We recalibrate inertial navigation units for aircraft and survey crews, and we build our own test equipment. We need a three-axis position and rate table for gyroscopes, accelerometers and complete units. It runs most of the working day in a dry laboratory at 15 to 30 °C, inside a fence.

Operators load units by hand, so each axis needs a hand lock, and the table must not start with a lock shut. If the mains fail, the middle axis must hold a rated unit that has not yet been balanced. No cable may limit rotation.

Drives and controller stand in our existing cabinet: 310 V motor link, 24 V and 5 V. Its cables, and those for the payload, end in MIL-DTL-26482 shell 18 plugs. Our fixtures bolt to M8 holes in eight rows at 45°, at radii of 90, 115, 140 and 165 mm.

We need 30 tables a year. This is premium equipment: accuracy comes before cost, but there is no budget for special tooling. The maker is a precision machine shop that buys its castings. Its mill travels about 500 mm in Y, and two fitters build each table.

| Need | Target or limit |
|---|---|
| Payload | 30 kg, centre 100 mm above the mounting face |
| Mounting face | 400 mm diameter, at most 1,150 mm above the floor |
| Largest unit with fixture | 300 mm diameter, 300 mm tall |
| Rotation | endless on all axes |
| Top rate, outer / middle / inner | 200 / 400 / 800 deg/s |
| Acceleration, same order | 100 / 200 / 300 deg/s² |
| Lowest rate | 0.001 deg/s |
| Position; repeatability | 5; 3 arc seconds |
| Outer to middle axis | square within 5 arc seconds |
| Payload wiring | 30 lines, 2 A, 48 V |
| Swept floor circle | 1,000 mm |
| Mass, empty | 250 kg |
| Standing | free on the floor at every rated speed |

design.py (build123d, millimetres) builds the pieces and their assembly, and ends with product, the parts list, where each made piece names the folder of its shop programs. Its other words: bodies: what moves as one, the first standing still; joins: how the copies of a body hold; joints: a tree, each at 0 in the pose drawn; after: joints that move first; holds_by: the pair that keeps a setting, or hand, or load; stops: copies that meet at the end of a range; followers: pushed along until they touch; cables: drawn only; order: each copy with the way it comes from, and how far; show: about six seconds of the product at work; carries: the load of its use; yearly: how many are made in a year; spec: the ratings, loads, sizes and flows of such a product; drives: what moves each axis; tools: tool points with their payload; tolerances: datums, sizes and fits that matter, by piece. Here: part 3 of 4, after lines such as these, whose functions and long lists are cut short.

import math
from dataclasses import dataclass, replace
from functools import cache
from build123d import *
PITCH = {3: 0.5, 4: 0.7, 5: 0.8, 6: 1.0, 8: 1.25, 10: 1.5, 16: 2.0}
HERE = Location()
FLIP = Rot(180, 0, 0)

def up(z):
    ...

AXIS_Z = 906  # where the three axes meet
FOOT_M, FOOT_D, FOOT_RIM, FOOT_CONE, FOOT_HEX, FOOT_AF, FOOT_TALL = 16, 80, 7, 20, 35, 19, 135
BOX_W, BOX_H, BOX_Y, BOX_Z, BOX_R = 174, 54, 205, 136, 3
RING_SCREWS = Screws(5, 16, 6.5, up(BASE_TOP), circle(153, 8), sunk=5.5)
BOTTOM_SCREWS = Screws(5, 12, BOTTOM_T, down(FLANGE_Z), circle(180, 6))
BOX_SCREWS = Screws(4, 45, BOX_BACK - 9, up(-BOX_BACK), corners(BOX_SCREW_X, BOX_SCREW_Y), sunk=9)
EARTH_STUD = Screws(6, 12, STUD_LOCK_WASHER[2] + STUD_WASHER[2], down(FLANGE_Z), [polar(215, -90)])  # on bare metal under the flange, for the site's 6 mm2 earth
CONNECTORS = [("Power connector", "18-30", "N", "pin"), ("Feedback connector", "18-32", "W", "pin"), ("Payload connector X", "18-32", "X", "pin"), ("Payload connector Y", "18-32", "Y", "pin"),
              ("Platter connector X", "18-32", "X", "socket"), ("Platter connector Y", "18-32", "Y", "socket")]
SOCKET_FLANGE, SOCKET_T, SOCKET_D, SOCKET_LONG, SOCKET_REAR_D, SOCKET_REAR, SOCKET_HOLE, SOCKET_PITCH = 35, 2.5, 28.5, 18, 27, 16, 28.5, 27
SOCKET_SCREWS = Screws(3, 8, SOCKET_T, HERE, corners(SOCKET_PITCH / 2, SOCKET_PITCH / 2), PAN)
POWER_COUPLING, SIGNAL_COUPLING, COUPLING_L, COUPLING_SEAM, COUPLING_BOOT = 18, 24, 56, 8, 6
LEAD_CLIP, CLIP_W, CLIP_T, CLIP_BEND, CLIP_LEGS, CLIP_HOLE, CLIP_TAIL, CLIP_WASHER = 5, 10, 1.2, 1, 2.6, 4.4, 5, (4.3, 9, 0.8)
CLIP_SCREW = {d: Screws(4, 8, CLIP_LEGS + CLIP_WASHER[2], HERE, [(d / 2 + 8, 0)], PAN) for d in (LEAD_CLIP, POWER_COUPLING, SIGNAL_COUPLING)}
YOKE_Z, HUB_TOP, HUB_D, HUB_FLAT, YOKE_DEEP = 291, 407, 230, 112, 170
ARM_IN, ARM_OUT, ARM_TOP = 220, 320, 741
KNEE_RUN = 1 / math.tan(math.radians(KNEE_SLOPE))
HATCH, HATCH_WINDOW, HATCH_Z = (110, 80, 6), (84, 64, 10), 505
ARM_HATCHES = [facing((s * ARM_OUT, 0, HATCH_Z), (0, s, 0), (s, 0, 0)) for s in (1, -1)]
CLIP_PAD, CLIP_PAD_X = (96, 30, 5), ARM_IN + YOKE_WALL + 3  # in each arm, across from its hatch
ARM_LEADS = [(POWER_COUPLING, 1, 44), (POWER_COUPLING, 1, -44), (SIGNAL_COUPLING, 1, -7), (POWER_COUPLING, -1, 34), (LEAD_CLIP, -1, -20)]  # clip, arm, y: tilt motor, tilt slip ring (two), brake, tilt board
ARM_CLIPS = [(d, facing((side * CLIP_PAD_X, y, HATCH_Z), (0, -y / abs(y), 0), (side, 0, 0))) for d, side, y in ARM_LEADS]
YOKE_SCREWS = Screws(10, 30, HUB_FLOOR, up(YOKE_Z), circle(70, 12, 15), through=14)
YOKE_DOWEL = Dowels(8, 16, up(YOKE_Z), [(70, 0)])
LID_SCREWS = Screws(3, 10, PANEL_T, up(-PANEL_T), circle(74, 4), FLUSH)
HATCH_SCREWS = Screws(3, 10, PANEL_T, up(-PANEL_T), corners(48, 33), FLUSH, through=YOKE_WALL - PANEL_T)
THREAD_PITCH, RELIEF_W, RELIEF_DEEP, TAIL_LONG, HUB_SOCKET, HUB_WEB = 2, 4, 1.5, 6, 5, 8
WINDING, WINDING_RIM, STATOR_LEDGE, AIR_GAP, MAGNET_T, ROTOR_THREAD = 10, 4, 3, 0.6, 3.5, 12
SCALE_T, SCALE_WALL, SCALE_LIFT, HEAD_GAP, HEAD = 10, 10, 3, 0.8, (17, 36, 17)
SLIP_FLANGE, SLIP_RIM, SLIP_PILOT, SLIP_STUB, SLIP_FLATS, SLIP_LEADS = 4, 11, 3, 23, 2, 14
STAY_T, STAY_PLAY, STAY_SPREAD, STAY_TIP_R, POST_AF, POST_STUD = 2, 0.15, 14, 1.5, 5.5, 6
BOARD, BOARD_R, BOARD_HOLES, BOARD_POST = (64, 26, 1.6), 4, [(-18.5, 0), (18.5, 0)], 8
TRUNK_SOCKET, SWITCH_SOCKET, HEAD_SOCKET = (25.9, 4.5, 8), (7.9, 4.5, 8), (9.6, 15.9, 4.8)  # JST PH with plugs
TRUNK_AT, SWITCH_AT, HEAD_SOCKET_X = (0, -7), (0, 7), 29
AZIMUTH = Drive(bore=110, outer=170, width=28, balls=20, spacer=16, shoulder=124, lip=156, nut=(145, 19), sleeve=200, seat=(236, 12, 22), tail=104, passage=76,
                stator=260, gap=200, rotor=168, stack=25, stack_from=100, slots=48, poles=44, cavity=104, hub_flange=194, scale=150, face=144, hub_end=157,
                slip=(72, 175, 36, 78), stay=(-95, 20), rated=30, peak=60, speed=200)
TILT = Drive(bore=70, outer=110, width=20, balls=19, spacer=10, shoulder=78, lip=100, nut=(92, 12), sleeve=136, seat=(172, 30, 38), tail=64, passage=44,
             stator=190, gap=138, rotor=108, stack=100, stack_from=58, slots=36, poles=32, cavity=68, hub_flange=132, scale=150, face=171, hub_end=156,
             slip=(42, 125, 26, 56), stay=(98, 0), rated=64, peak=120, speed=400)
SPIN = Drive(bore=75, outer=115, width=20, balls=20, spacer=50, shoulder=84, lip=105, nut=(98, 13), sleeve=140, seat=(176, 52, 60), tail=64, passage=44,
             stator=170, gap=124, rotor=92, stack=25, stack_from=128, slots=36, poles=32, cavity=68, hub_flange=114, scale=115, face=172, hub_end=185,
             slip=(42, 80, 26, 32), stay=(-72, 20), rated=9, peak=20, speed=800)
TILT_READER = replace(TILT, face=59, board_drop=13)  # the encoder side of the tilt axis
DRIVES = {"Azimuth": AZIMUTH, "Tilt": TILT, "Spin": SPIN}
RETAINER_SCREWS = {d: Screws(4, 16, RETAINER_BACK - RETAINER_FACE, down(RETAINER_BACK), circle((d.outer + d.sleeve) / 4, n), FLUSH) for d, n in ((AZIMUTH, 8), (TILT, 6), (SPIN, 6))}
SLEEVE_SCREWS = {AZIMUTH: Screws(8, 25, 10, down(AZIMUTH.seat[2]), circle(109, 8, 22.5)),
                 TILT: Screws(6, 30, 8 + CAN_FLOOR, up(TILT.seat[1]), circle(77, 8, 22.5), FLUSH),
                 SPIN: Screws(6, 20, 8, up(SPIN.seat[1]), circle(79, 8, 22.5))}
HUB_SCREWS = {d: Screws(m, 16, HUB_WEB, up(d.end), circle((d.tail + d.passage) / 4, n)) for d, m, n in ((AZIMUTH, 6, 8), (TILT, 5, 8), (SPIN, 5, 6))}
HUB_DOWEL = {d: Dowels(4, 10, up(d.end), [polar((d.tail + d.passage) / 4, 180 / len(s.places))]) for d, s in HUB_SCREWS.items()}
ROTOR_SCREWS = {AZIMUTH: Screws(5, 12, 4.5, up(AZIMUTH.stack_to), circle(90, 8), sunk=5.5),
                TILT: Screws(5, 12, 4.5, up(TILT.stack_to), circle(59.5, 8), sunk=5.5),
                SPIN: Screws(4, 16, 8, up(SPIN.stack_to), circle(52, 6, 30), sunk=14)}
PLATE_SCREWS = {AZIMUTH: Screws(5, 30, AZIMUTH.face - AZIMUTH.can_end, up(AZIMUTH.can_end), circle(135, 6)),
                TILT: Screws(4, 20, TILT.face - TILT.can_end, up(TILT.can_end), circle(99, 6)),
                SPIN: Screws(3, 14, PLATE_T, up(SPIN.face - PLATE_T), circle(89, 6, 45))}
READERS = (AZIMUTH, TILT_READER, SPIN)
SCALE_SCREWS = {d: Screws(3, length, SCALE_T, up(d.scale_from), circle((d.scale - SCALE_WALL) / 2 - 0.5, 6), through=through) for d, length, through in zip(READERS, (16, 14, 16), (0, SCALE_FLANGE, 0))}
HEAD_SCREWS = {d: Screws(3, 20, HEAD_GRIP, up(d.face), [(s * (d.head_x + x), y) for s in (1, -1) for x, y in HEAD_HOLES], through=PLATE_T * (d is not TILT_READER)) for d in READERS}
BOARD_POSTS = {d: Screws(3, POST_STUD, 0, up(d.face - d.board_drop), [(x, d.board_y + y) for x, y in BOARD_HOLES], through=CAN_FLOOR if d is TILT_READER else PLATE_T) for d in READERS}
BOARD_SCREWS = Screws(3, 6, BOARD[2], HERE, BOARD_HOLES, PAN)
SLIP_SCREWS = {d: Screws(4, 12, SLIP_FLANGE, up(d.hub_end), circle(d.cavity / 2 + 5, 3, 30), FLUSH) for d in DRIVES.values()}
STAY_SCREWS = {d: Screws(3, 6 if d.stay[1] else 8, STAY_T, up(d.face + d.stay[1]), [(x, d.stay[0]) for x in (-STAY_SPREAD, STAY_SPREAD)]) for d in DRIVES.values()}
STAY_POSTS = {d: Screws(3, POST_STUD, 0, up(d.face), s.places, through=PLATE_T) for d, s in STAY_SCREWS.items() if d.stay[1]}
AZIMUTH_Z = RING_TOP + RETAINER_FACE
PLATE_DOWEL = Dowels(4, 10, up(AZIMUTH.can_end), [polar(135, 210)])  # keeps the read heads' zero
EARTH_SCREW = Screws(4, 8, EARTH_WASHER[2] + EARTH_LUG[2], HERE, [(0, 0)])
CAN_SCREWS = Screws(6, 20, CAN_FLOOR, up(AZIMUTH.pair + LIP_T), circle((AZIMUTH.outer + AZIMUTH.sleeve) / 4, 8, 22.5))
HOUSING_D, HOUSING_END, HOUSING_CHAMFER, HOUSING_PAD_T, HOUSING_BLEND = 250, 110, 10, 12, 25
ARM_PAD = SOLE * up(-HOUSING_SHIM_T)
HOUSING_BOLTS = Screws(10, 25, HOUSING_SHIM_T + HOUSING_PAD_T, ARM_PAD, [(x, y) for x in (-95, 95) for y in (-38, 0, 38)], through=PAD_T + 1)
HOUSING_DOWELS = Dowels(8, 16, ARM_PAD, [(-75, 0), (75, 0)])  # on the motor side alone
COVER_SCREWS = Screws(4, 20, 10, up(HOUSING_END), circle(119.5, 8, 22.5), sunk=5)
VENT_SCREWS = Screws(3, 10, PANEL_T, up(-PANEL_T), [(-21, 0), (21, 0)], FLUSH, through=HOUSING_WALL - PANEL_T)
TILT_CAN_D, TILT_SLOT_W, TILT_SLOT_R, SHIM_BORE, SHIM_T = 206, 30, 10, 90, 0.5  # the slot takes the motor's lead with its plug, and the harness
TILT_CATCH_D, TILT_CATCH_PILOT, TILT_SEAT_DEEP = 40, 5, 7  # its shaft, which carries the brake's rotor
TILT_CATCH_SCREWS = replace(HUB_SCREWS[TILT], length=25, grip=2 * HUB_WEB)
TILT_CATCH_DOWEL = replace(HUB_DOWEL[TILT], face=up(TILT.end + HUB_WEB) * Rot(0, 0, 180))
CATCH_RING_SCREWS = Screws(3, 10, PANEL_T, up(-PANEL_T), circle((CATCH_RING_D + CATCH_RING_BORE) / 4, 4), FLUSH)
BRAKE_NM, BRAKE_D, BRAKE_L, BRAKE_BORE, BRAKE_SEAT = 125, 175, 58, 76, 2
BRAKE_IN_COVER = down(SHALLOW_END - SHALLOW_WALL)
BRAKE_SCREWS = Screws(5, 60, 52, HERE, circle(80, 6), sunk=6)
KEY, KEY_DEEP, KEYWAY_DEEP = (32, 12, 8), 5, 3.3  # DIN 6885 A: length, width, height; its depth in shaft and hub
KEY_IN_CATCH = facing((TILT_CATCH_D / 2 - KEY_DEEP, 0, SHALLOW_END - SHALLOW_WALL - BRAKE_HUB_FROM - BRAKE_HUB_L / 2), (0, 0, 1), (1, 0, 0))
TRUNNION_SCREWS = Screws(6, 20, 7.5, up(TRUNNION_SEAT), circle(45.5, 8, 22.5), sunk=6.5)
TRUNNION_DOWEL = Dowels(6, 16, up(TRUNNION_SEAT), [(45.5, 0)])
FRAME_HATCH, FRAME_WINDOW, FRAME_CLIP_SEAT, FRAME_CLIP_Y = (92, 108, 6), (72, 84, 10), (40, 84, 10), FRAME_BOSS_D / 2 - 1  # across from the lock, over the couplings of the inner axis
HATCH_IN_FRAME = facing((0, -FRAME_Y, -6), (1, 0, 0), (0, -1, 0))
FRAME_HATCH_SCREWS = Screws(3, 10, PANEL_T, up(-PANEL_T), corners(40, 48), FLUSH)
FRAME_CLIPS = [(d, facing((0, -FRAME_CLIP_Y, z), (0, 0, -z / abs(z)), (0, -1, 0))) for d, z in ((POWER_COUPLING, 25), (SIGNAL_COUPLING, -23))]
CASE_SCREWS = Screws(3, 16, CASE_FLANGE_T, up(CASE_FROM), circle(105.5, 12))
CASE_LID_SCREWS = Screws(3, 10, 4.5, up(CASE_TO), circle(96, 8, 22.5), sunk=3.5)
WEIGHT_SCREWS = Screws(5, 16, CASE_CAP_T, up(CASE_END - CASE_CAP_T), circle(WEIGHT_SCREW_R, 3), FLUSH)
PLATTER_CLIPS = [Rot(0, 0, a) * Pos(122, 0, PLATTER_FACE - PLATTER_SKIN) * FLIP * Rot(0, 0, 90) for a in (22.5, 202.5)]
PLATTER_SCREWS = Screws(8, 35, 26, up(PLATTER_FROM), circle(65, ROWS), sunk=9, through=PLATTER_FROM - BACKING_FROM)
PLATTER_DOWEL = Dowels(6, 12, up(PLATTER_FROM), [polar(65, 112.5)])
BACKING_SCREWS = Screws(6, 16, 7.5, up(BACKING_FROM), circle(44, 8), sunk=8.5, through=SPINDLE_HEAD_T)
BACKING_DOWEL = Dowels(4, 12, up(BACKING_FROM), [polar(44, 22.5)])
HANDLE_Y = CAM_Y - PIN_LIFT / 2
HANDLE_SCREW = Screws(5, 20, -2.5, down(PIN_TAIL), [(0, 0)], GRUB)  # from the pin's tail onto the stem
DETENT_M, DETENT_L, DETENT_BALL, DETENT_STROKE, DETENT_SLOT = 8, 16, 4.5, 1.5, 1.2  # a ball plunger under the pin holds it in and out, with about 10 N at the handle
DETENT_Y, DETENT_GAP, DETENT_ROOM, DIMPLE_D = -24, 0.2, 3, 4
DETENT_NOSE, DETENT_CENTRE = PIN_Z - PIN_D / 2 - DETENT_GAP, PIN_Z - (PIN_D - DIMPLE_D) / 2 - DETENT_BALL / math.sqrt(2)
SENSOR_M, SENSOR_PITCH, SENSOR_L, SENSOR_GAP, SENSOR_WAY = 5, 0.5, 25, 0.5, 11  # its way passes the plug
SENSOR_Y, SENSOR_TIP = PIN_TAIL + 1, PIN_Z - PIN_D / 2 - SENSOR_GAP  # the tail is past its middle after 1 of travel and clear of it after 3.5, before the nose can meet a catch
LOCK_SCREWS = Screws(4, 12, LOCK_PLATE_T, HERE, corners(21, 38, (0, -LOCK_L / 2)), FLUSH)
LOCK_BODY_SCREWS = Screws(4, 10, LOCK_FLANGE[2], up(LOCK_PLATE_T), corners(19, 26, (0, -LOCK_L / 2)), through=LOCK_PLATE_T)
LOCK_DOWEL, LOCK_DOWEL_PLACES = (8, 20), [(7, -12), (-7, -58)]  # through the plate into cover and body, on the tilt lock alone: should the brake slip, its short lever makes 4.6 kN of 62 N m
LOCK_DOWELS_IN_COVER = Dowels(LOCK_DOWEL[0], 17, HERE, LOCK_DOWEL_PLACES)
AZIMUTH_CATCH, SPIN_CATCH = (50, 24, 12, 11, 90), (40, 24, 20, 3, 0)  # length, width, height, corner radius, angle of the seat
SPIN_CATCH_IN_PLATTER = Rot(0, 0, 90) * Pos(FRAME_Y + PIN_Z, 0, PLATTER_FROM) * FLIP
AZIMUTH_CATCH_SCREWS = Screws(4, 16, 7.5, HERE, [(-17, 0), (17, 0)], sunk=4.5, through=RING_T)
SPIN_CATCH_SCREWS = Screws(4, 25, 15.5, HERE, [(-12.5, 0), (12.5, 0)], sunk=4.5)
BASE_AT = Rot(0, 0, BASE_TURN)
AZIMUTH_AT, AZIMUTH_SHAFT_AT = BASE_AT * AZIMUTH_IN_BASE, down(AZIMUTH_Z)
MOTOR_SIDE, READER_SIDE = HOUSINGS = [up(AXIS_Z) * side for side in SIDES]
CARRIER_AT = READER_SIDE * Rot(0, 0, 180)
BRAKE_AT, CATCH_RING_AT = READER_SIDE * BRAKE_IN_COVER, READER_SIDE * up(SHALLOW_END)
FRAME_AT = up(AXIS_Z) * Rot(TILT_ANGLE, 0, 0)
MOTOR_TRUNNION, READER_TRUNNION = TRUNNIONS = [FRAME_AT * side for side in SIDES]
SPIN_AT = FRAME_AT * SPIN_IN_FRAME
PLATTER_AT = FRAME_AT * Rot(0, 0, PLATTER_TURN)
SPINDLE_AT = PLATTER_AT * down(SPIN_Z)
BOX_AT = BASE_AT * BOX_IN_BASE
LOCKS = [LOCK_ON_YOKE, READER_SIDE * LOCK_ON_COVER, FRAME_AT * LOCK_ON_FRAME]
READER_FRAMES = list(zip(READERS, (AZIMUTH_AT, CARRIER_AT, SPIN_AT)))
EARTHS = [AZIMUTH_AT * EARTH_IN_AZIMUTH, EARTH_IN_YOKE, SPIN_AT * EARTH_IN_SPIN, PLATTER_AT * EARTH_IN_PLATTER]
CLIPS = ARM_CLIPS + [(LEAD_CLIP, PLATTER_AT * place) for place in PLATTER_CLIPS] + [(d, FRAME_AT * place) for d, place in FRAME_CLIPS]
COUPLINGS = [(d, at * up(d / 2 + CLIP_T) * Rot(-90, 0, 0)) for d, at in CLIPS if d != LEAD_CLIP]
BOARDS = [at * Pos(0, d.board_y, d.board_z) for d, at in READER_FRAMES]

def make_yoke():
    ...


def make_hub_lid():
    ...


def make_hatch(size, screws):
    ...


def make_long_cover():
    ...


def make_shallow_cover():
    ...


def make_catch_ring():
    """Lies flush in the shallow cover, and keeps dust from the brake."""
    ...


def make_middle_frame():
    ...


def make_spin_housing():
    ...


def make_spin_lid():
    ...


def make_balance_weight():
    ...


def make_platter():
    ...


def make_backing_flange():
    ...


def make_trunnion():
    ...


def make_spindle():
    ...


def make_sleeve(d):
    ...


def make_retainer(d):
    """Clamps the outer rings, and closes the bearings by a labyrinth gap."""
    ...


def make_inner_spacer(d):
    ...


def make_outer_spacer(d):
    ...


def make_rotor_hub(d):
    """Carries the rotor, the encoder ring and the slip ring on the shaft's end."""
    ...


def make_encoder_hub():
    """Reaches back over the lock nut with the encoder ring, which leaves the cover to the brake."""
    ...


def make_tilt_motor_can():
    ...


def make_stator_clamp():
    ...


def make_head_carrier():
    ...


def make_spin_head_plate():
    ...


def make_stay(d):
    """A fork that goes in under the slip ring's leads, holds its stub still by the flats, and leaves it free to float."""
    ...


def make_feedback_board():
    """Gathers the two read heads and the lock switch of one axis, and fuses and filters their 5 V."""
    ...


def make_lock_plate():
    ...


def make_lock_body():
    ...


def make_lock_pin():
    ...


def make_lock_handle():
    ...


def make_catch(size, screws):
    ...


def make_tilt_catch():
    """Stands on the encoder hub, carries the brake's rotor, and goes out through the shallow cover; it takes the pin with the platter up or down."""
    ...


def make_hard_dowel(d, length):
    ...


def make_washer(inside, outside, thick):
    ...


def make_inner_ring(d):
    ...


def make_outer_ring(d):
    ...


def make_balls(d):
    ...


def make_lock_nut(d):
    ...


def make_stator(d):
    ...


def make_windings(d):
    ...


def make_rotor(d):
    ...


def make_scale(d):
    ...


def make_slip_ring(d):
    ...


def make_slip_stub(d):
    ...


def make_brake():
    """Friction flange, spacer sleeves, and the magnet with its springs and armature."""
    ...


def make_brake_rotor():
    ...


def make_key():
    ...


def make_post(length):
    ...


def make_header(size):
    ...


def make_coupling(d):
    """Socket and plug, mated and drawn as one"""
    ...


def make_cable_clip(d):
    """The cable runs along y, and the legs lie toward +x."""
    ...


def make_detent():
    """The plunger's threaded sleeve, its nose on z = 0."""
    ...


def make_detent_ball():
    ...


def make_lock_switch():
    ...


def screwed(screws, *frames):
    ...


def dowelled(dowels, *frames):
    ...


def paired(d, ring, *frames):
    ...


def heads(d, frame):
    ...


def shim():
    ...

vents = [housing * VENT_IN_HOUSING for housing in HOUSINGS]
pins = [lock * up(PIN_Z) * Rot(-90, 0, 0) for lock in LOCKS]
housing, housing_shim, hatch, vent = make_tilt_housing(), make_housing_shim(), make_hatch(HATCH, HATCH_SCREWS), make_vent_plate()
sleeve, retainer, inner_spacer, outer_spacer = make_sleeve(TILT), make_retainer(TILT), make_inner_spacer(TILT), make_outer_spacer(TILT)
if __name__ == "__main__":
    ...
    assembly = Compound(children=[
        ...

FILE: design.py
        *screwed(SCALE_SCREWS[AZIMUTH], AZIMUTH_SHAFT_AT),  # Azimuth encoder screw
        *heads(AZIMUTH, AZIMUTH_AT),  # Azimuth read head
        AZIMUTH_SHAFT_AT * up(AZIMUTH.hub_end) * make_slip_ring(AZIMUTH),  # Azimuth slip ring-1
        AZIMUTH_AT * up(AZIMUTH.hub_end + SLIP_FLANGE) * make_slip_stub(AZIMUTH),  # Azimuth slip ring stub-1
        *screwed(SLIP_SCREWS[AZIMUTH], AZIMUTH_SHAFT_AT),  # Azimuth slip ring screw
        *[at * make_post(AZIMUTH.stay[1]) for at in STAY_POSTS[AZIMUTH].spots(AZIMUTH_AT)],  # Azimuth stay post
        AZIMUTH_AT * STAY_SCREWS[AZIMUTH].face * make_stay(AZIMUTH),  # Azimuth stay-1
        *screwed(STAY_SCREWS[AZIMUTH], AZIMUTH_AT),  # Azimuth stay screw

        HERE * make_yoke(),  # Yoke-1
        *dowelled(YOKE_DOWEL, HERE),  # Yoke dowel
        *screwed(YOKE_SCREWS, HERE),  # Yoke screw
        up(HUB_TOP) * make_hub_lid(),  # Hub lid-1
        *screwed(LID_SCREWS, up(HUB_TOP)),  # Hub lid screw
        *[at * hatch for at in ARM_HATCHES],  # Arm hatch
        *screwed(HATCH_SCREWS, *ARM_HATCHES),  # Hatch screw
        *[at * housing for at in HOUSINGS],  # Tilt housing
        *[at * ARM_PAD * housing_shim for at in HOUSINGS],  # Housing shim
        *dowelled(HOUSING_DOWELS, MOTOR_SIDE),  # Housing dowel
        *screwed(HOUSING_BOLTS, *HOUSINGS),  # Housing bolt
        *[at * vent for at in vents],  # Vent plate
        *screwed(VENT_SCREWS, *vents),  # Vent screw
        MOTOR_SIDE * make_long_cover(),  # Long cover-1
        READER_SIDE * make_shallow_cover(),  # Shallow cover-1
        *screwed(COVER_SCREWS, *HOUSINGS),  # Cover screw
        CATCH_RING_AT * make_catch_ring(),  # Catch ring-1
        *screwed(CATCH_RING_SCREWS, CATCH_RING_AT),  # Catch ring screw

        *[at * sleeve for at in HOUSINGS],  # Tilt sleeve
        *screwed(SLEEVE_SCREWS[TILT], *HOUSINGS),  # Tilt sleeve screw
        *[at * retainer for at in HOUSINGS],  # Tilt retainer
        *screwed(RETAINER_SCREWS[TILT], *HOUSINGS),  # Tilt retainer screw
        *[MOTOR_SIDE * up(z) * shim() for z in (-SHIM_T, TILT.pair)],  # Tilt shim
        *paired(TILT, make_outer_ring, *HOUSINGS),  # Tilt bearing outer ring
        *paired(TILT, make_balls, *TRUNNIONS),  # Tilt bearing balls
        *paired(TILT, make_inner_ring, *TRUNNIONS),  # Tilt bearing inner ring
        *[at * up(TILT.width) * outer_spacer for at in HOUSINGS],  # Tilt outer spacer
        *[at * up(TILT.width) * inner_spacer for at in TRUNNIONS],  # Tilt inner spacer
        *[at * make_trunnion() for at in TRUNNIONS],  # Trunnion
        *dowelled(TRUNNION_DOWEL, *TRUNNIONS),  # Trunnion dowel
        *screwed(TRUNNION_SCREWS, *TRUNNIONS),  # Trunnion screw
        *[at * up(TILT.pair) * make_lock_nut(TILT) for at in TRUNNIONS],  # Tilt lock nut
        MOTOR_SIDE * make_tilt_motor_can(),  # Tilt motor can-1
        MOTOR_SIDE * up(TILT.stack_from) * make_stator(TILT),  # Tilt stator-1
        MOTOR_SIDE * up(TILT.stack_from) * make_windings(TILT),  # Tilt windings-1
        MOTOR_TRUNNION * up(TILT.stack_from) * make_rotor(TILT),  # Tilt rotor-1
        MOTOR_TRUNNION * make_rotor_hub(TILT),  # Tilt rotor hub-1
        *dowelled(HUB_DOWEL[TILT], *TRUNNIONS),  # Tilt hub dowel
        *screwed(HUB_SCREWS[TILT], MOTOR_TRUNNION),  # Tilt hub screw
        *screwed(ROTOR_SCREWS[TILT], MOTOR_TRUNNION),  # Tilt rotor screw
        MOTOR_SIDE * make_stator_clamp(),  # Tilt stator clamp-1
        *screwed(PLATE_SCREWS[TILT], MOTOR_SIDE),  # Tilt clamp screw
        MOTOR_TRUNNION * up(TILT.hub_end) * make_slip_ring(TILT),  # Tilt slip ring-1
        MOTOR_SIDE * up(TILT.hub_end + SLIP_FLANGE) * make_slip_stub(TILT),  # Tilt slip ring stub-1
        *screwed(SLIP_SCREWS[TILT], MOTOR_TRUNNION),  # Tilt slip ring screw
        MOTOR_SIDE * STAY_SCREWS[TILT].face * make_stay(TILT),  # Tilt stay-1
        *screwed(STAY_SCREWS[TILT], MOTOR_SIDE),  # Tilt stay screw
        CARRIER_AT * make_head_carrier(),  # Tilt head carrier-1
        READER_TRUNNION * make_encoder_hub(),  # Tilt encoder hub-1
        READER_TRUNNION * up(TILT_READER.scale_from) * make_scale(TILT_READER),  # Tilt encoder ring-1
        *screwed(SCALE_SCREWS[TILT_READER], READER_TRUNNION),  # Tilt encoder screw
        *heads(TILT_READER, CARRIER_AT),  # Tilt read head
        READER_TRUNNION * make_tilt_catch(),  # Tilt catch-1
        *screwed(TILT_CATCH_SCREWS, READER_TRUNNION),  # Tilt catch screw
        *dowelled(TILT_CATCH_DOWEL, READER_TRUNNION),  # Tilt catch dowel
        READER_TRUNNION * KEY_IN_CATCH * make_key(),  # Brake key-1
        READER_TRUNNION * BRAKE_IN_COVER * make_brake_rotor(),  # Tilt brake rotor-1
        BRAKE_AT * make_brake(),  # Tilt brake-1
        *screwed(BRAKE_SCREWS, BRAKE_AT),  # Brake screw

        FRAME_AT * make_middle_frame(),  # Middle frame-1
        FRAME_AT * HATCH_IN_FRAME * make_hatch(FRAME_HATCH, FRAME_HATCH_SCREWS),  # Frame hatch-1
        *screwed(FRAME_HATCH_SCREWS, FRAME_AT * HATCH_IN_FRAME),  # Frame hatch screw
        SPIN_AT * make_spin_housing(),  # Spin housing-1
        *screwed(CASE_SCREWS, SPIN_AT),  # Spin housing screw
        SPIN_AT * make_spin_lid(),  # Spin lid-1
        *screwed(CASE_LID_SCREWS, SPIN_AT),  # Spin lid screw
        SPIN_AT * make_balance_weight(),  # Balance weight-1
        *screwed(WEIGHT_SCREWS, SPIN_AT),  # Weight screw
        SPIN_AT * make_sleeve(SPIN),  # Spin sleeve-1
        *screwed(SLEEVE_SCREWS[SPIN], SPIN_AT),  # Spin sleeve screw
        SPIN_AT * make_retainer(SPIN),  # Spin retainer-1
        *screwed(RETAINER_SCREWS[SPIN], SPIN_AT),  # Spin retainer screw
        *paired(SPIN, make_outer_ring, SPIN_AT),  # Spin bearing outer ring
        *paired(SPIN, make_balls, SPINDLE_AT),  # Spin bearing balls
        *paired(SPIN, make_inner_ring, SPINDLE_AT),  # Spin bearing inner ring
        SPIN_AT * up(SPIN.width) * make_outer_spacer(SPIN),  # Spin outer spacer-1
        SPINDLE_AT * up(SPIN.width) * make_inner_spacer(SPIN),  # Spin inner spacer-1
        SPINDLE_AT * make_spindle(),  # Spindle-1
        SPINDLE_AT * up(SPIN.pair) * make_lock_nut(SPIN),  # Spin lock nut-1
        SPIN_AT * up(SPIN.stack_from) * make_stator(SPIN),  # Spin stator-1
        SPIN_AT * up(SPIN.stack_from) * make_windings(SPIN),  # Spin windings-1
        SPINDLE_AT * up(SPIN.stack_from) * make_rotor(SPIN),  # Spin rotor-1
        SPINDLE_AT * make_rotor_hub(SPIN),  # Spin rotor hub-1
        *dowelled(HUB_DOWEL[SPIN], SPINDLE_AT),  # Spin hub dowel
        *screwed(HUB_SCREWS[SPIN], SPINDLE_AT),  # Spin hub screw
        *screwed(ROTOR_SCREWS[SPIN], SPINDLE_AT),  # Spin rotor screw
        SPIN_AT * make_spin_head_plate(),  # Spin head plate-1
        *screwed(PLATE_SCREWS[SPIN], SPIN_AT),  # Spin clamp screw
        SPINDLE_AT * up(SPIN.scale_from) * make_scale(SPIN),  # Spin encoder ring-1
        *screwed(SCALE_SCREWS[SPIN], SPINDLE_AT),  # Spin encoder screw
        *heads(SPIN, SPIN_AT),  # Spin read head
        SPINDLE_AT * up(SPIN.hub_end) * make_slip_ring(SPIN),  # Spin slip ring-1
        SPIN_AT * up(SPIN.hub_end + SLIP_FLANGE) * make_slip_stub(SPIN),  # Spin slip ring stub-1
        *screwed(SLIP_SCREWS[SPIN], SPINDLE_AT),  # Spin slip ring screw
        *[at * make_post(SPIN.stay[1]) for at in STAY_POSTS[SPIN].spots(SPIN_AT)],  # Spin stay post
        SPIN_AT * STAY_SCREWS[SPIN].face * make_stay(SPIN),  # Spin stay-1
        *screwed(STAY_SCREWS[SPIN], SPIN_AT),  # Spin stay screw

        PLATTER_AT * make_backing_flange(),  # Backing flange-1
        *dowelled(BACKING_DOWEL, PLATTER_AT),  # Backing dowel
        *screwed(BACKING_SCREWS, PLATTER_AT),  # Backing screw
        PLATTER_AT * make_platter(),  # Platter-1
        *dowelled(PLATTER_DOWEL, PLATTER_AT),  # Platter dowel
        *screwed(PLATTER_SCREWS, PLATTER_AT),  # Platter screw
        PLATTER_AT * SPIN_CATCH_IN_PLATTER * make_catch(SPIN_CATCH, SPIN_CATCH_SCREWS),  # Spin catch-1
        *screwed(SPIN_CATCH_SCREWS, PLATTER_AT * SPIN_CATCH_IN_PLATTER),  # Spin catch screw

        *[at * make_coupling(d) for d, at in COUPLINGS if d == POWER_COUPLING],  # Power coupling
        *[at * make_coupling(d) for d, at in COUPLINGS if d == SIGNAL_COUPLING],  # Signal coupling
        *[at * make_cable_clip(d) for d, at in CLIPS if d == POWER_COUPLING],  # Power coupling clip
        *[at * make_cable_clip(d) for d, at in CLIPS if d == SIGNAL_COUPLING],  # Signal coupling clip
        *[at * make_cable_clip(d) for d, at in CLIPS if d == LEAD_CLIP],  # Cable clip
        *[CLIP_SCREW[d].spots(at, CLIP_LEGS)[0] * make_washer(*CLIP_WASHER) for d, at in CLIPS],  # Clip washer
        *[screwed(CLIP_SCREW[d], at)[0] for d, at in CLIPS],  # Clip screw
        *[screw for d, at in READER_FRAMES for screw in screwed(HEAD_SCREWS[d], at)],  # Read head screw
        *[spot * make_post(BOARD_POST) for d, at in READER_FRAMES for spot in BOARD_POSTS[d].spots(at)],  # Board post
        *[at * make_feedback_board() for at in BOARDS],  # Feedback board
        *screwed(BOARD_SCREWS, *BOARDS),  # Board screw
        *[at * Pos(*TRUNK_AT, BOARD[2]) * make_header(TRUNK_SOCKET) for at in BOARDS],  # Trunk header
        *[at * Pos(*SWITCH_AT, BOARD[2]) * make_header(SWITCH_SOCKET) for at in BOARDS],  # Switch header
        *[at * Pos(s * HEAD_SOCKET_X, 0, BOARD[2]) * make_header(HEAD_SOCKET) for at in BOARDS for s in (1, -1)],  # Head header

        *[at * make_lock_plate() for at in LOCKS],  # Lock plate
        *screwed(LOCK_SCREWS, *LOCKS),  # Lock plate screw
        *[at * make_hard_dowel(*LOCK_DOWEL) for at in LOCK_DOWELS_IN_COVER.spots(LOCKS[1], -LOCK_DOWELS_IN_COVER.length / 2)],  # Lock dowel
        *[at * make_lock_body() for at in LOCKS],  # Lock body
        *screwed(LOCK_BODY_SCREWS, *LOCKS),  # Lock body screw
        *[at * Pos(0, SENSOR_Y, SENSOR_TIP) * make_lock_switch() for at in LOCKS],  # Lock switch
        *[at * make_lock_pin() for at in pins],  # Lock pin
        *[at * Pos(0, DETENT_Y, DETENT_NOSE) * make_detent() for at in LOCKS],  # Lock detent
        *[at * Pos(0, DETENT_Y, DETENT_CENTRE) * make_detent_ball() for at in LOCKS],  # Lock detent ball
        *[at * up(HANDLE_Y) * Rot(0, -90, 0) * make_lock_handle() for at in pins],  # Lock handle
        *screwed(HANDLE_SCREW, *pins),  # Handle screw
    ])


# ---------------------------------------------------------------- parts list

CREAM, BLUE, BLACK = "#efe4cf paint", "#0b50cf paint", "#151619 anodised"
ALUMINIUM, CAST_ALUMINIUM, SHEET_ALUMINIUM = "aluminium 6061-T6", "aluminium A356", "aluminium 5052-H32"
ALLOY_STEEL, STEEL, STAINLESS = "alloy steel 42CrMo4", "steel C45", "stainless steel 304"  # the 42CrMo4 is bought quenched and tempered
LINKS, LOCK_PINS = ("base", "yoke", "frame", "platter"), ("azimuth lock", "tilt lock", "spin lock")
DETENTS = ("azimuth detent", "tilt detent", "spin detent")
pieces, bodies, counted = {}, {name: [] for name in LINKS + LOCK_PINS + DETENTS}, {}


def piece(name, entry, *owners, each=1):
    """Lists a piece: each copies of it on every one of the owners."""
    pieces[name], counted[name] = entry, each
    for k, owner in enumerate(owners):
        bodies[owner] += of(name, k)


def of(name, *sets):
    """The copies of a piece that its first owner, or the given ones, carry."""
    return [f"{name}-{k * counted[name] + n + 1}" for k in sets or [0] for n in range(counted[name])]


def made(name, material, finish, *owners, threads=None):
    piece(name, {"folder": name.lower().replace(" ", "_"), "material": material, "finish": finish, **({"threads": threads} if threads else {})}, *owners)


def bought(name, sold_as, material, finish, grams, *owners, each=1, threads=None):
    piece(name, {"bought": sold_as, "material": material, "finish": finish, "grams": grams, **({"threads": threads} if threads else {})}, *owners, each=each)


def screws(name, kind, *owners, finish="blackened steel"):
    piece(name, {"bought": f"{kind.kind} M{kind.m}x{kind.length}", "finish": finish}, *owners, each=len(kind.places))


def dowels(name, kind, *owners):
    piece(name, {"bought": f"ISO2338 {kind.d}x{kind.length}"}, *owners, each=len(kind.places))


def posts(name, length, *owners):
    bought(name, f"brass hexagon pillar M3 x {length}, with stud", "brass", "brass", round(0.22 * length, 1), *owners, each=2,
           threads=[thread(True, 3, PITCH[3], (0, 0, 0), (0, 0, -POST_STUD)), thread(False, 3, PITCH[3], (0, 0, length), (0, 0, length - POST_STUD))])


def thread(male, d, pitch, start, end):
    return {"male": male, "d": d, "pitch": pitch, "from": list(start), "to": list(end)}


def nut_thread(d):
    return [thread(True, d.bore, THREAD_PITCH, (0, 0, d.thread_start), (0, 0, d.thread_end))]


def ring_grams(outside, inside, long, density):
    return round(math.pi / 4 * (outside**2 - inside**2) * long * density / 1000)


made("Base", "cast iron", BLUE, "base")
made("Top ring", "mild steel S235", "nickel", "base")
made("Bottom cover", "mild steel S235", BLUE, "base")
made("Connector box", ALUMINIUM, "aluminium", "base")
made("Azimuth catch", STEEL, "nickel", "base")
made("Azimuth shaft", ALLOY_STEEL, "blackened steel", "yoke", threads=nut_thread(AZIMUTH))
made("Azimuth motor can", ALUMINIUM, "aluminium", "base")
made("Azimuth head plate", ALUMINIUM, "aluminium", "base")
made("Yoke", CAST_ALUMINIUM, CREAM, "yoke")
made("Hub lid", SHEET_ALUMINIUM, CREAM, "yoke")
made("Arm hatch", SHEET_ALUMINIUM, CREAM, "yoke", "yoke")
made("Tilt housing", CAST_ALUMINIUM, CREAM, "yoke", "yoke")
made("Housing shim", "steel DC01", "blackened steel", "yoke", "yoke")
made("Vent plate", SHEET_ALUMINIUM, CREAM, "yoke", "yoke")
made("Long cover", ALUMINIUM, "aluminium", "yoke")
made("Shallow cover", ALUMINIUM, "aluminium", "yoke")
made("Catch ring", SHEET_ALUMINIUM, "aluminium", "yoke")
made("Trunnion", ALLOY_STEEL, "blackened steel", "frame", "frame", threads=nut_thread(TILT))
made("Tilt motor can", ALUMINIUM, "aluminium", "yoke")
made("Tilt stator clamp", ALUMINIUM, "aluminium", "yoke")
made("Tilt head carrier", ALUMINIUM, "aluminium", "yoke")
made("Tilt encoder hub", STEEL, "blackened steel", "frame")
made("Tilt catch", ALLOY_STEEL, "nickel", "frame")
made("Middle frame", CAST_ALUMINIUM, CREAM, "frame")
made("Frame hatch", SHEET_ALUMINIUM, CREAM, "frame")
made("Spin housing", ALUMINIUM, BLACK, "frame")
made("Spin lid", ALUMINIUM, BLACK, "frame")
made("Balance weight", STEEL, "blackened steel", "frame")
made("Spindle", ALLOY_STEEL, "blackened steel", "platter", threads=nut_thread(SPIN))
made("Spin head plate", ALUMINIUM, "aluminium", "frame")
made("Backing flange", STEEL, "blackened steel", "platter")
made("Platter", STAINLESS, "stainless steel", "platter")
made("Spin catch", STEEL, "nickel", "platter")
STATORS, LOCK_OWNERS, CLIP_OWNERS = LINKS[:-1], ("yoke", "yoke", "frame"), ["yoke"] * len(ARM_CLIPS) + ["platter"] * len(PLATTER_CLIPS) + ["frame"] * len(FRAME_CLIPS)
made("Feedback board", "FR4", "green", *STATORS)
made("Lock plate", STEEL, "nickel", *LOCK_OWNERS)
made("Lock body", STEEL, "nickel", *LOCK_OWNERS)
made("Lock pin", ALLOY_STEEL, "ground steel", *LOCK_PINS)
made("Lock handle", ALLOY_STEEL, "nickel", *LOCK_PINS)

for (axis, d), reader, fixed, turning in zip(DRIVES.items(), READERS, STATORS, LINKS[1:]):
    pairs = 2 if d is TILT else 1
    all_fixed, all_turning = [fixed] * pairs, [turning] * pairs
    made(f"{axis} sleeve", STEEL, "blackened steel", *all_fixed)
    made(f"{axis} retainer", ALUMINIUM, {AZIMUTH: "aluminium", TILT: CREAM, SPIN: BLACK}[d], *all_fixed)
    made(f"{axis} outer spacer", "bearing steel 100Cr6", "ground steel", *all_fixed)
    made(f"{axis} inner spacer", "bearing steel 100Cr6", "ground steel", *all_turning)
    made(f"{axis} rotor hub", "aluminium 7075-T6", "aluminium", turning)
    made(f"{axis} stay", STAINLESS, "stainless steel", fixed)
    bearing = f"angular contact ball bearing 70{d.bore // 5} AC P4, {d.bore} x {d.outer} x {d.width}, matched in DB pairs with light preload, greased"
    grams = ring_grams(d.outer, d.bore, d.width, 5.3)
    bought(f"{axis} bearing outer ring", bearing, "bearing steel", "ground steel", round(0.45 * grams), *all_fixed, each=2)
    bought(f"{axis} bearing balls", bearing, "steel balls in a brass cage", "brass", round(0.2 * grams), *all_turning, each=2)
    bought(f"{axis} bearing inner ring", bearing, "bearing steel", "ground steel", round(0.35 * grams), *all_turning, each=2)
    bought(f"{axis} lock nut", f"shaft lock nut KM{d.bore // 5}, M{d.bore}x{THREAD_PITCH}, DIN 981", "steel", "blackened steel", ring_grams(d.nut[0], d.bore, d.nut[1], 7), *all_turning,
           threads=[thread(False, d.bore, THREAD_PITCH, (0, 0, 0), (0, 0, d.nut[1]))])
    motor = f"frameless torque motor {d.stator} x {d.stack}, bore {d.rotor}, {d.rated} N m, {d.peak} N m peak, 310 V, with thermistor"
    bought(f"{axis} stator", motor, "laminated silicon steel", "steel", ring_grams(d.stator, d.gap, d.stack, 7), fixed)
    bought(f"{axis} windings", motor, "copper, potted", "copper", ring_grams(d.stator - 2 * WINDING_RIM, d.gap + 5, 2 * WINDING, 5.5), fixed)
    bought(f"{axis} rotor", motor, "steel ring with neodymium magnets", "nickel", ring_grams(d.gap, d.rotor, d.stack, 7.3), turning,
           threads=[thread(False, ROTOR_SCREWS[d].m, PITCH[ROTOR_SCREWS[d].m], (*p, d.stack), (*p, d.stack - ROTOR_THREAD)) for p in ROTOR_SCREWS[d].places])
    encoder = f"absolute optical ring encoder {d.scale}, 26 bit, BiSS-C, 5 V, two read heads"
    bought(f"{axis} encoder ring", encoder, "stainless steel", "stainless steel", ring_grams(d.scale, d.scale - 2 * SCALE_WALL, SCALE_T, 7.5), turning)
    bought(f"{axis} read head", encoder, "aluminium", "dark grey paint", 18, fixed, each=2)
    slip_ring = f"capsule slip ring, {d.slip[3]} gold circuits, {d.slip[0]} x {d.slip[1]}, 400 V, 10 A power and 2 A signal"
    bought(f"{axis} slip ring", slip_ring, "aluminium", BLACK, ring_grams(d.slip[0], 0, d.slip[1], 2.4), turning)  # with the shaft inside it
    bought(f"{axis} slip ring stub", slip_ring, "aluminium", "aluminium", ring_grams(d.slip[2], 0, SLIP_STUB, 2.7), fixed)
    if d in STAY_POSTS:
        posts(f"{axis} stay post", d.stay[1], fixed)
    dowels(f"{axis} hub dowel", HUB_DOWEL[d], *all_turning)
    screws(f"{axis} sleeve screw", SLEEVE_SCREWS[d], *all_fixed)
    screws(f"{axis} retainer screw", RETAINER_SCREWS[d], *all_fixed, finish=CREAM if d is TILT else "stainless steel")
    screws(f"{axis} hub screw", HUB_SCREWS[d], turning)
    screws(f"{axis} rotor screw", ROTOR_SCREWS[d], turning)
    screws(f"{axis} clamp screw", PLATE_SCREWS[d], fixed)
    screws(f"{axis} encoder screw", SCALE_SCREWS[reader], turning)
    screws(f"{axis} slip ring screw", SLIP_SCREWS[d], turning)
    screws(f"{axis} stay screw", STAY_SCREWS[d], fixed)

SOCKET_OWNERS, BRAKE = ["base"] * 4 + ["platter"] * 2, f"spring-applied holding brake {BRAKE_NM} N m, 24 V, 40 W to lift and 10 W to hold, bore {TILT_CATCH_D}, {BRAKE_D} x {BRAKE_L}, flange"
DETENT = f"ball plunger M{DETENT_M} x {DETENT_L}, slot, steel, heavy spring, 30 to 60 N"
bought("Levelling foot", f"levelling foot M{FOOT_M} x {FOOT_TALL - FOOT_HEX}, stainless base {FOOT_D}, 800 kg", "stainless steel", "stainless steel", 480, "base", each=3,
       threads=[thread(True, FOOT_M, PITCH[FOOT_M], (0, 0, FOOT_HEX), (0, 0, FOOT_TALL))])
piece("Foot washer", {"bought": f"ISO7089 M{FOOT_M}", "finish": "stainless steel"}, "base", each=3)
bought("Foot spring washer", "spring lock washer M16, DIN 127 B, 16.2 x 27.4 x 3.5", "stainless steel", "stainless steel", 9, "base", each=3)
piece("Foot nut", {"bought": f"ISO4032 M{FOOT_M}", "finish": "stainless steel"}, "base", each=3)

for (name, insert, position, contacts), owner in zip(CONNECTORS, SOCKET_OWNERS):
    bought(name, f"circular panel receptacle MIL-DTL-26482, insert {insert}, key {position}, {contacts} contacts, 7.5 A, square flange", "aluminium", "#1b2422 paint", 32, owner)
PLUGS = [name.replace("connector", "plug") for name, *_ in CONNECTORS[:2]]
for name, (_, insert, position, _) in zip(PLUGS, CONNECTORS):
    plug = f"circular cable plug MIL-DTL-26482, insert {insert}, key {position}, socket contacts, 7.5 A, with cable clamp"
    bought(name, plug, "aluminium", "#12403c paint", 55, "base")
    bought(f"{name} bush", plug, "silicone", "#e0573a plastic", 1, "base")
    bought(f"{name} boot", plug, "rubber", "#33363b plastic", 2, "base")
bought("Tilt brake", BRAKE, "steel, copper coil", "zinc steel", 6800, "yoke")
bought("Tilt brake rotor", BRAKE, "steel hub, aluminium disc with linings", "dark grey paint", 850, "frame")
bought("Brake key", f"parallel key DIN6885 A {KEY[1]} x {KEY[2]} x {KEY[0]}, steel C45", STEEL, "steel", 22, "frame")
bought("Dust cap", "push-on dust cap for shell 18", "LDPE", "#dfe2ee plastic", 4, *SOCKET_OWNERS[2:])
bought("Tilt shim", f"shim ring {SHIM_BORE} x {TILT.outer} x {SHIM_T}, steel, DIN 988", "steel", "steel", 12, "yoke", "yoke")
bought("Earth lock washer", "serrated lock washer M4, DIN 6798 A, 4.3 x 8 x 0.5", "spring steel", "zinc steel", 0.2, *LINKS)
bought("Earth lug", "bare ring terminal 1.5 mm2, M4", "copper, tinned", "tin", 1, *LINKS)
bought("Earth stud lock washer", "serrated lock washer M6, DIN 6798 A, 6.4 x 11 x 0.7", "spring steel", "zinc steel", 0.4, "base")
piece("Earth stud washer", {"bought": "ISO7089 M6", "finish": "stainless steel"}, "base")
CLIP_NAMES = {LEAD_CLIP: "Cable clip", POWER_COUPLING: "Power coupling clip", SIGNAL_COUPLING: "Signal coupling clip"}
COUPLING_KINDS = {POWER_COUPLING: ("Power coupling", "7 poles, 400 V, 10 A", 35), SIGNAL_COUPLING: ("Signal coupling", "48 poles, 2 A", 60)}
for d, name in CLIP_NAMES.items():
    owners = [owner for owner, (size, _) in zip(CLIP_OWNERS, CLIPS) if size == d]
    bought(name, f"nylon P-clip {d} mm, {CLIP_W} wide, M4, black", "PA6", "black plastic", round(0.3 + 0.06 * d, 1), *owners)
    if d in COUPLING_KINDS:
        coupling, rating, grams = COUPLING_KINDS[d]
        bought(coupling, f"keyed, screened in-line plug and socket, {rating}, {d} x {COUPLING_L} mated", "aluminium", "nickel", grams, *owners)
piece("Clip washer", {"bought": "ISO7089 M4", "finish": "stainless steel"}, *CLIP_OWNERS)
bought("Trunk header", "JST PH 12-way top-entry header with keyed plug", "PA6", "white plastic", 1.1, *STATORS)
bought("Switch header", "JST PH 3-way top-entry header with keyed plug", "PA6", "white plastic", 0.3, *STATORS)
bought("Head header", "JST PH 7-way side-entry header with keyed plug", "PA6", "white plastic", 0.7, *STATORS, each=2)
bought("Lock switch", f"inductive proximity switch M{SENSOR_M}x{SENSOR_PITCH} x {SENSOR_L}, 1.5 mm range, 5 V, NPN", "stainless steel", "stainless steel", 4, *LOCK_OWNERS,
       threads=[thread(True, SENSOR_M, SENSOR_PITCH, (0, 0, 0), (0, 0, -SENSOR_L))])
bought("Lock detent", DETENT, "mild steel", "blackened steel", 4.8, *LOCK_OWNERS, threads=[thread(True, DETENT_M, PITCH[DETENT_M], (0, 0, -DETENT_L), (0, 0, 0))])
bought("Lock detent ball", DETENT, "hardened steel", "ground steel", 0.4, *DETENTS)
posts("Board post", BOARD_POST, *STATORS)
bought("Lock dowel", "hardened dowel pin 8 m6 x 20, steel, ISO 8734", "hardened steel, 60 HRC", "ground steel", 8, "yoke", each=2)
dowels("Yoke dowel", YOKE_DOWEL, "yoke")
dowels("Head plate dowel", PLATE_DOWEL, "base")
dowels("Housing dowel", HOUSING_DOWELS, "yoke")
dowels("Tilt catch dowel", TILT_CATCH_DOWEL, "frame")
dowels("Trunnion dowel", TRUNNION_DOWEL, "frame", "frame")
dowels("Backing dowel", BACKING_DOWEL, "platter")
dowels("Platter dowel", PLATTER_DOWEL, "platter")
screws("Top ring screw", RING_SCREWS, "base", finish="stainless steel")
screws("Bottom cover screw", BOTTOM_SCREWS, "base")
screws("Earth stud", EARTH_STUD, "base", finish="stainless steel")
screws("Box screw", BOX_SCREWS, "base")
screws("Connector screw", SOCKET_SCREWS, *SOCKET_OWNERS, finish="stainless steel")
screws("Azimuth catch screw", AZIMUTH_CATCH_SCREWS, "base")
screws("Azimuth can screw", CAN_SCREWS, "base")
screws("Earth screw", EARTH_SCREW, *LINKS, finish="zinc steel")
screws("Yoke screw", YOKE_SCREWS, "yoke")
screws("Hub lid screw", LID_SCREWS, "yoke", finish=CREAM)
screws("Hatch screw", HATCH_SCREWS, "yoke", "yoke", finish=CREAM)
screws("Housing bolt", HOUSING_BOLTS, "yoke", "yoke", finish=CREAM)
screws("Vent screw", VENT_SCREWS, "yoke", "yoke", finish=CREAM)
screws("Cover screw", COVER_SCREWS, "yoke", "yoke", finish="stainless steel")
screws("Catch ring screw", CATCH_RING_SCREWS, "yoke", finish="stainless steel")
screws("Brake screw", BRAKE_SCREWS, "yoke")
screws("Frame hatch screw", FRAME_HATCH_SCREWS, "frame", finish=CREAM)
screws("Trunnion screw", TRUNNION_SCREWS, "frame", "frame")
screws("Tilt catch screw", TILT_CATCH_SCREWS, "frame")
screws("Spin housing screw", CASE_SCREWS, "frame", finish="stainless steel")
screws("Spin lid screw", CASE_LID_SCREWS, "frame", finish="stainless steel")
screws("Weight screw", WEIGHT_SCREWS, "frame")
screws("Backing screw", BACKING_SCREWS, "platter")
screws("Platter screw", PLATTER_SCREWS, "platter", finish="stainless steel")
screws("Clip screw", CLIP_SCREW[LEAD_CLIP], *CLIP_OWNERS, finish="stainless steel")
screws("Spin catch screw", SPIN_CATCH_SCREWS, "platter", finish="stainless steel")
screws("Read head screw", HEAD_SCREWS[SPIN], *STATORS)
screws("Board screw", BOARD_SCREWS, *STATORS, finish="stainless steel")
screws("Lock plate screw", LOCK_SCREWS, *LOCK_OWNERS, finish="stainless steel")
screws("Lock body screw", LOCK_BODY_SCREWS, *LOCK_OWNERS, finish="stainless steel")
screws("Handle screw", HANDLE_SCREW, *LOCK_PINS)


# ---------------------------------------------------------------- order of assembly

def spot(frame, *point):
    return [round(v, 3) for v in (frame * Pos(*point)).position]


def way(frame, *direction):
    return [round(v, 6) for v in (frame * Pos(*direction or (0, 0, 1))).position - frame.position]


def put(copies, frame=None, travel=60):
    """One step: the copies come in along the frame's z."""
    copies = of(copies) if isinstance(copies, str) else copies
    return {"put": copies, "from": way(frame), "travel": travel} if frame else {"put": copies}


def bearing_steps(axis, at, k=0):
    """Onto the shaft, behind the retainer: each bearing is pressed by its inner ring, the shaft centres the spacer, and the nut sets the preload. The sleeve then slides over the pair."""
    rings = list(zip(*[of(f"{axis} bearing {ring}", k) for ring in ("outer ring", "balls", "inner ring")]))
    shims = [[of("Tilt shim", n)] if (axis, k) == ("Tilt", 0) else [] for n in (0, 1)]
    stack = [of(f"{axis} retainer", k), *shims[0], list(rings[0]), of(f"{axis} inner spacer", k), of(f"{axis} outer spacer", k), list(rings[1]), *shims[1], of(f"{axis} lock nut", k)]
    return [put(copies, at, 130) for copies in stack]


def motor_steps(axis, at, clamp, dowel=()):
    """The rotor is screwed to its hub on the bench. The two slide into the bonded stator on a guide bar that stands in the shaft's bore and takes the magnets' pull."""
    rotor = {"group": f"{axis} rotor", "steps": [put(f"{axis} rotor hub"), put(f"{axis} rotor", at * FLIP, 110), put(f"{axis} rotor screw", at)]}
    return [put(of(f"{axis} stator") + of(f"{axis} windings"), at, 130), put(f"{axis} hub dowel", at, 120), rotor, put([f"@{axis} rotor"], at, 130), put(f"{axis} hub screw", at, 120),
            *[put(name, at) for name in dowel], put(clamp, at, 80), put(f"{axis} clamp screw", at)]


def encoder_steps(axis, at, k):
    board = {"group": f"{axis} board", "steps": [put(of("Feedback board", k)), put(of("Trunk header", k) + of("Switch header", k) + of("Head header", k), at, 15)]}
    return [put(of(f"{axis} encoder ring") + of(f"{axis} read head"), at), put(of(f"{axis} encoder screw") + of("Read head screw", k), at), put(of("Board post", k), at),
            board, put([f"@{axis} board"], at), put(of("Board screw", k), at)]


def slip_ring_steps(axis, at):
    """The stay is pushed onto the stub from the side, under its leads. The spin housing leaves no room for that, so there it goes in with the ring."""
    d, ring = DRIVES[axis], of(f"{axis} slip ring") + of(f"{axis} slip ring stub")
    stay = {"put": of(f"{axis} stay"), "path": [way(at, 0, math.copysign(d.slip[2], d.stay[0]), 0), way(at, 0, 0, 60)]}
    stay_posts, ring_screws, stay_screws = [put(f"{axis} stay post", at)] if d in STAY_POSTS else [], put(f"{axis} slip ring screw", at), put(f"{axis} stay screw", at)
    if d is SPIN:
        return [*stay_posts, {"group": "slip ring with stay", "steps": [put(ring), stay]}, put(["@slip ring with stay"], at, 200), ring_screws, stay_screws]
    return [put(ring, at, 200), ring_screws, *stay_posts, stay, stay_screws]


def lock_steps(k):
    """The switch's plug goes through plate and wall ahead of the body, while the way to its socket is open."""
    at, nose = LOCKS[k], LOCKS[k] * Rot(-90, 0, 0)
    body = {"group": f"lock {k + 1}", "steps": [put(of("Lock body", k)), put(of("Lock pin", k), nose, 75), put(of("Lock handle", k), at * Rot(0, -90, 0), 25), put(of("Handle screw", k), nose * FLIP, 45),
                                                put(of("Lock detent", k) + of("Lock detent ball", k), at * FLIP, 15), put(of("Lock switch", k), at * FLIP, 15)]}
    return [put(of("Lock plate", k), at), put(of("Lock plate screw", k), at, 20), body, put([f"@lock {k + 1}"], at), put(of("Lock body screw", k), at, 30)]


def trunnion_steps(k, inside):
    """The housing is turned on its bearings until each screw of the retainer stands clear of the frame."""
    at = HOUSINGS[k]
    housing = {"group": f"housing {k + 1}", "steps": [put(of("Tilt housing", k)), put(of("Tilt sleeve", k), at, 120), put(inside, at, 80), put(of("Tilt sleeve screw", k), at, 130),
                                                      put(of("Vent plate", k), at, 15), put(of("Vent screw", k), at, 15)]}
    return [put(of("Trunnion dowel", k), at), put(of("Trunnion", k), at), put(of("Trunnion screw", k), at), *bearing_steps("Tilt", at, k),
            housing, put([f"@housing {k + 1}"], at, 100),
            *[{"put": [screw for screw, (x, _) in zip(of("Tilt retainer screw", k), RETAINER_SCREWS[TILT].places) if x * side > 0],
               "path": [way(at, 0, 0, -RETAINER_SCREWS[TILT].length - 2), way(at, side * HOUSING_D, 0, 0)]} for side in (1, -1)]]


def earth_steps(k):
    return [put(of(name, k), EARTHS[k], 20) for name in ("Earth lug", "Earth lock washer", "Earth screw")]


def in_clip(k):
    """The clip at the kth place, and the coupling that it holds."""
    d = CLIPS[k][0]
    n = [size for size, _ in CLIPS[:k]].count(d)
    return of(CLIP_NAMES[d], n) + (of(COUPLING_KINDS[d][0], n) if d in COUPLING_KINDS else [])


def clip_steps(*which):
    steps = []
    for k in which:
        (clip, *coupling), at = in_clip(k), CLIPS[k][1]
        steps += [{"group": f"coupling {k + 1}", "steps": [put(coupling), put([clip], at * Rot(90, 0, 0), 40)]}] * len(coupling)
        aside = min(0, HATCH_WINDOW[0] / 2 - CLIPS[k][0] / 2 - 2 * CLIP_T - abs(ARM_LEADS[k][2])) if k < len(ARM_LEADS) else 0
        steps += [{"put": [f"@coupling {k + 1}" if coupling else clip], "path": [way(at, 0, 0, 30), way(at, -aside, 0, 0), way(at, 0, 0, 70)]} if aside else put([f"@coupling {k + 1}" if coupling else clip], at, 100),
                  put(of("Clip washer", k), at, 100), put(of("Clip screw", k), at, 100)]
    return steps


def socket_steps(at, *which):
    return [put([f"{CONNECTORS[k][0]}-1" for k in which], at, 25), put(of("Connector screw", *which), at, 25)]


order = [
    put("Base"), put("Levelling foot", FLIP), put("Foot washer", HERE), put("Foot spring washer", HERE), put("Foot nut", HERE), *[put(f"Earth stud{part}", FLIP, 30) for part in (" lock washer", " washer", "")],
    {"group": "azimuth bearings", "steps": [put("Azimuth shaft"), *bearing_steps("Azimuth", AZIMUTH_AT), put("Azimuth sleeve", AZIMUTH_AT, 120), put("Azimuth retainer screw", HERE, 40)]},
    put(["@azimuth bearings"], HERE, 110), put("Azimuth sleeve screw", HERE), put("Top ring", HERE), put("Top ring screw", HERE), put("Azimuth catch", HERE), put("Azimuth catch screw", HERE),
    put("Azimuth motor can", FLIP, 120), put("Azimuth can screw", FLIP, 120), *motor_steps("Azimuth", AZIMUTH_AT, "Azimuth head plate", ["Head plate dowel"]),
    *encoder_steps("Azimuth", AZIMUTH_AT, 0), *slip_ring_steps("Azimuth", AZIMUTH_AT), *earth_steps(0),
    put("Connector box", BOX_AT), put("Box screw", BOX_AT), *socket_steps(BOX_AT, 0, 1, 2, 3), put("Bottom cover", FLIP), put("Bottom cover screw", FLIP),
    *earth_steps(1), put("Yoke dowel", HERE), put("Yoke", HERE), put("Yoke screw", HERE, 130), *lock_steps(0),
    # The inner axis is wired as it is built, and its leads wait behind the frame's hatch. The sleeve's seat is scraped square to the trunnions' registers.
    {"group": "head", "steps": [
        put("Middle frame"), *lock_steps(2), put("Spin sleeve", SPIN_AT, 130), put("Spin sleeve screw", SPIN_AT, 90),
        {"group": "spindle", "steps": [put("Spindle"), *bearing_steps("Spin", SPIN_AT)]}, put(["@spindle"], FRAME_AT, 130), put("Spin retainer screw", FRAME_AT, 20),
        {"group": "spin housing", "steps": [put("Spin housing"), *earth_steps(2)]}, put(["@spin housing"], SPIN_AT), put("Spin housing screw", SPIN_AT),
        *motor_steps("Spin", SPIN_AT, "Spin head plate"), *encoder_steps("Spin", SPIN_AT, 2), *slip_ring_steps("Spin", SPIN_AT),
        {"group": "spin lid", "steps": [put("Spin lid"), put("Balance weight", SPIN_AT * FLIP), put("Weight screw", SPIN_AT)]}, put(["@spin lid"], SPIN_AT), put("Spin lid screw", SPIN_AT),
        *trunnion_steps(0, "Tilt motor can"), *trunnion_steps(1, "Tilt head carrier"), put("Backing dowel", FRAME_AT), put("Backing flange", FRAME_AT), put("Backing screw", FRAME_AT), *earth_steps(3)]},
    # The trunnions hold both housings in line. The head is tried on the arms, and the shims are ground until both soles bear evenly and an autocollimator shows tilt square to azimuth within 5 arc seconds.
    # Only the motor side has dowels: the other housing is bolted down where its bearings put it, so that the two pairs don't strain each other.
    put("Housing dowel", HERE), put(of("Housing shim", 0, 1), HERE), put(["@head"], HERE),
    *[{"put": [bolt for k in (0, 1) for bolt, at in zip(of("Housing bolt", k), HOUSING_BOLTS.spots(HOUSINGS[k])) if at.position.Y * side > 0],
       "path": [[0, 0, HOUSING_BOLTS.length + 2], [0, 60 * side, 0]]} for side in (1, -1)],
    *motor_steps("Tilt", MOTOR_SIDE, "Tilt stator clamp"), *slip_ring_steps("Tilt", MOTOR_SIDE), *clip_steps(7, 8), put("Long cover", MOTOR_SIDE, 90), put(of("Cover screw", 0), MOTOR_SIDE),
    put(of("Tilt hub dowel", 1), READER_SIDE), put("Tilt encoder hub", READER_SIDE), put("Tilt catch dowel", READER_SIDE), put("Tilt catch", READER_SIDE), put("Tilt catch screw", READER_SIDE, 110),
    *encoder_steps("Tilt", READER_SIDE, 1), put("Brake key", READER_TRUNNION * KEY_IN_CATCH, 15),
    # Brake and lock go onto the shallow cover on the bench. The switch's lead is long enough to be plugged into the board before the cover slides on.
    {"group": "shallow cover", "steps": [put("Shallow cover"), put(of("Tilt brake") + of("Tilt brake rotor"), BRAKE_AT), put("Brake screw", BRAKE_AT, 70), put("Catch ring", READER_SIDE),
                                         put("Catch ring screw", READER_SIDE), put("Lock dowel", READER_SIDE), *lock_steps(1)]},
    put(["@shallow cover"], READER_SIDE, 110), put(of("Cover screw", 1), READER_SIDE), *clip_steps(*range(len(ARM_CLIPS))),
    put("Frame hatch", FRAME_AT * HATCH_IN_FRAME), put("Frame hatch screw", FRAME_AT * HATCH_IN_FRAME),
    {"group": "platter", "steps": [put("Platter"), *socket_steps(FRAME_AT, 4, 5), *clip_steps(5, 6), put("Spin catch", SPIN_AT), put("Spin catch screw", SPIN_AT)]},
    put("Platter dowel", FRAME_AT), put(["@platter"], FRAME_AT, 120), put("Platter screw", FRAME_AT), put(of("Dust cap", 2, 3), FRAME_AT, 25),
    put("Hub lid", HERE), put("Hub lid screw", HERE), *[step for k, at in enumerate(ARM_HATCHES) for step in (put(of("Arm hatch", k), at), put(of("Hatch screw", k), at))],
    put(of("Dust cap", 0, 1), BOX_AT, 25), *[put(of(name) + of(f"{name} bush") + of(f"{name} boot"), BOX_AT, 25) for name in PLUGS],
]


# ---------------------------------------------------------------- cables

def cable(d, finish, body, frame, *bends, radius=0):
    """A cable through the given corners, each rounded to three diameters or more."""
    path, radius = [Vector(p) for p in bends], radius or 3.1 * d
    through = [(path[0], (path[1] - path[0]).normalized())]
    for a, b, c in zip(path, path[1:], path[2:]):
        into, out = (b - a).normalized(), (c - b).normalized()
        half = math.radians(into.get_angle(out)) / 2
        lead = radius * math.tan(half)
        through += [(b - into * lead, into), (b + (out - into).normalized() * radius * (1 / math.cos(half) - 1), (into + out).normalized()), (b + out * lead, out)]
    through.append((path[-1], (path[-1] - path[-2]).normalized()))
    return {"d": d, "finish": finish, "through": [[body, spot(frame, *p), way(frame, *v)] for p, v in through]}


def within(frame, point):
    return spot(frame, *point)


def header_top(d, place):
    return place[0], d.board_y + place[1], d.board_z + BOARD[2] + TRUNK_SOCKET[2]


def head_cables(d, body, at):
    level, run = d.board_z + BOARD[2] + HEAD_SOCKET[2] / 2, d.head_x + HEAD[0] / 2
    start = max(level, d.face + HEAD[2] / 2)
    return [cable(4, SIGNAL, body, at, (s * run, HEAD[1] / 2, start), (s * run, d.board_y, start), (s * (HEAD_SOCKET_X + HEAD_SOCKET[0] / 2), d.board_y, level), radius=run - HEAD_SOCKET_X - HEAD_SOCKET[0])
            for s in (1, -1)]


def box_to_stub(d, finish, x, above=0):
    """From a connector down between drum and motor, and under the encoder to the slip ring's stub."""
    y, level, share = -math.sqrt(BASE_WAY_R**2 - x**2), AZIMUTH_Z - leads_level(AZIMUTH) + above, AZIMUTH.slip[2] / 2 / BASE_WAY_R
    return cable(d, finish, "base", BASE_AT, (x, SOCKET_REAR - BOX_Y, BOX_Z + 5), (x, y, BOX_Z + 5), (x, y, level), (x * share, y * share, level))


def leads_level(d):
    return d.hub_end + SLIP_FLANGE + SLIP_LEADS


def in_arm(k, z, aside=0):
    """A point on the line through the kth clip."""
    d, side, y = ARM_LEADS[k]
    return side * (CLIP_PAD_X + CLIP_T + d / 2), y + aside, z


def up_the_arm(k, at_ring, aside=0, to=HATCH_Z - COUPLING_L / 2):
    """From the azimuth slip ring along the beam, and up to the kth clip behind a hatch."""
    level, (x, y, _) = (YOKE_Z + HUB_TOP) / 2, in_arm(k, 0, aside)
    side = math.copysign(1, x)
    return (side * 14, at_ring, SLIP_TOP), (side * 14, at_ring, level), (side * 150, y, level), (x, y, level + (abs(x) - 150) / KNEE_RUN), (x, y, to)


def from_coupling(k, x, y, aside=0):
    """On up the arm, and over to (x, y) under its pad."""
    return in_arm(k, HATCH_Z + COUPLING_L / 2, aside), in_arm(k, HATCH_Z + COUPLING_L, aside), (x, y, ARM_TOP - 60)


def through_arm(d, finish, k, at_ring, aside, y):
    """Two leads that meet in a coupling: the azimuth slip ring's, and the tilt slip ring's, which lies in the motor can's slot."""
    under, end = AXIS_Z - TILT.stator / 2 - 5, ARM_IN + leads_level(TILT) + 4
    return [cable(d, finish, "yoke", HERE, *up_the_arm(k, at_ring, aside)),
            cable(d, finish, "yoke", HERE, *from_coupling(k, ARM_WAY_X, y, aside), (ARM_WAY_X, y, under), (end, y, under), (end, y, AXIS_Z - math.sqrt((TILT.slip[2] / 2) ** 2 - y**2)))]
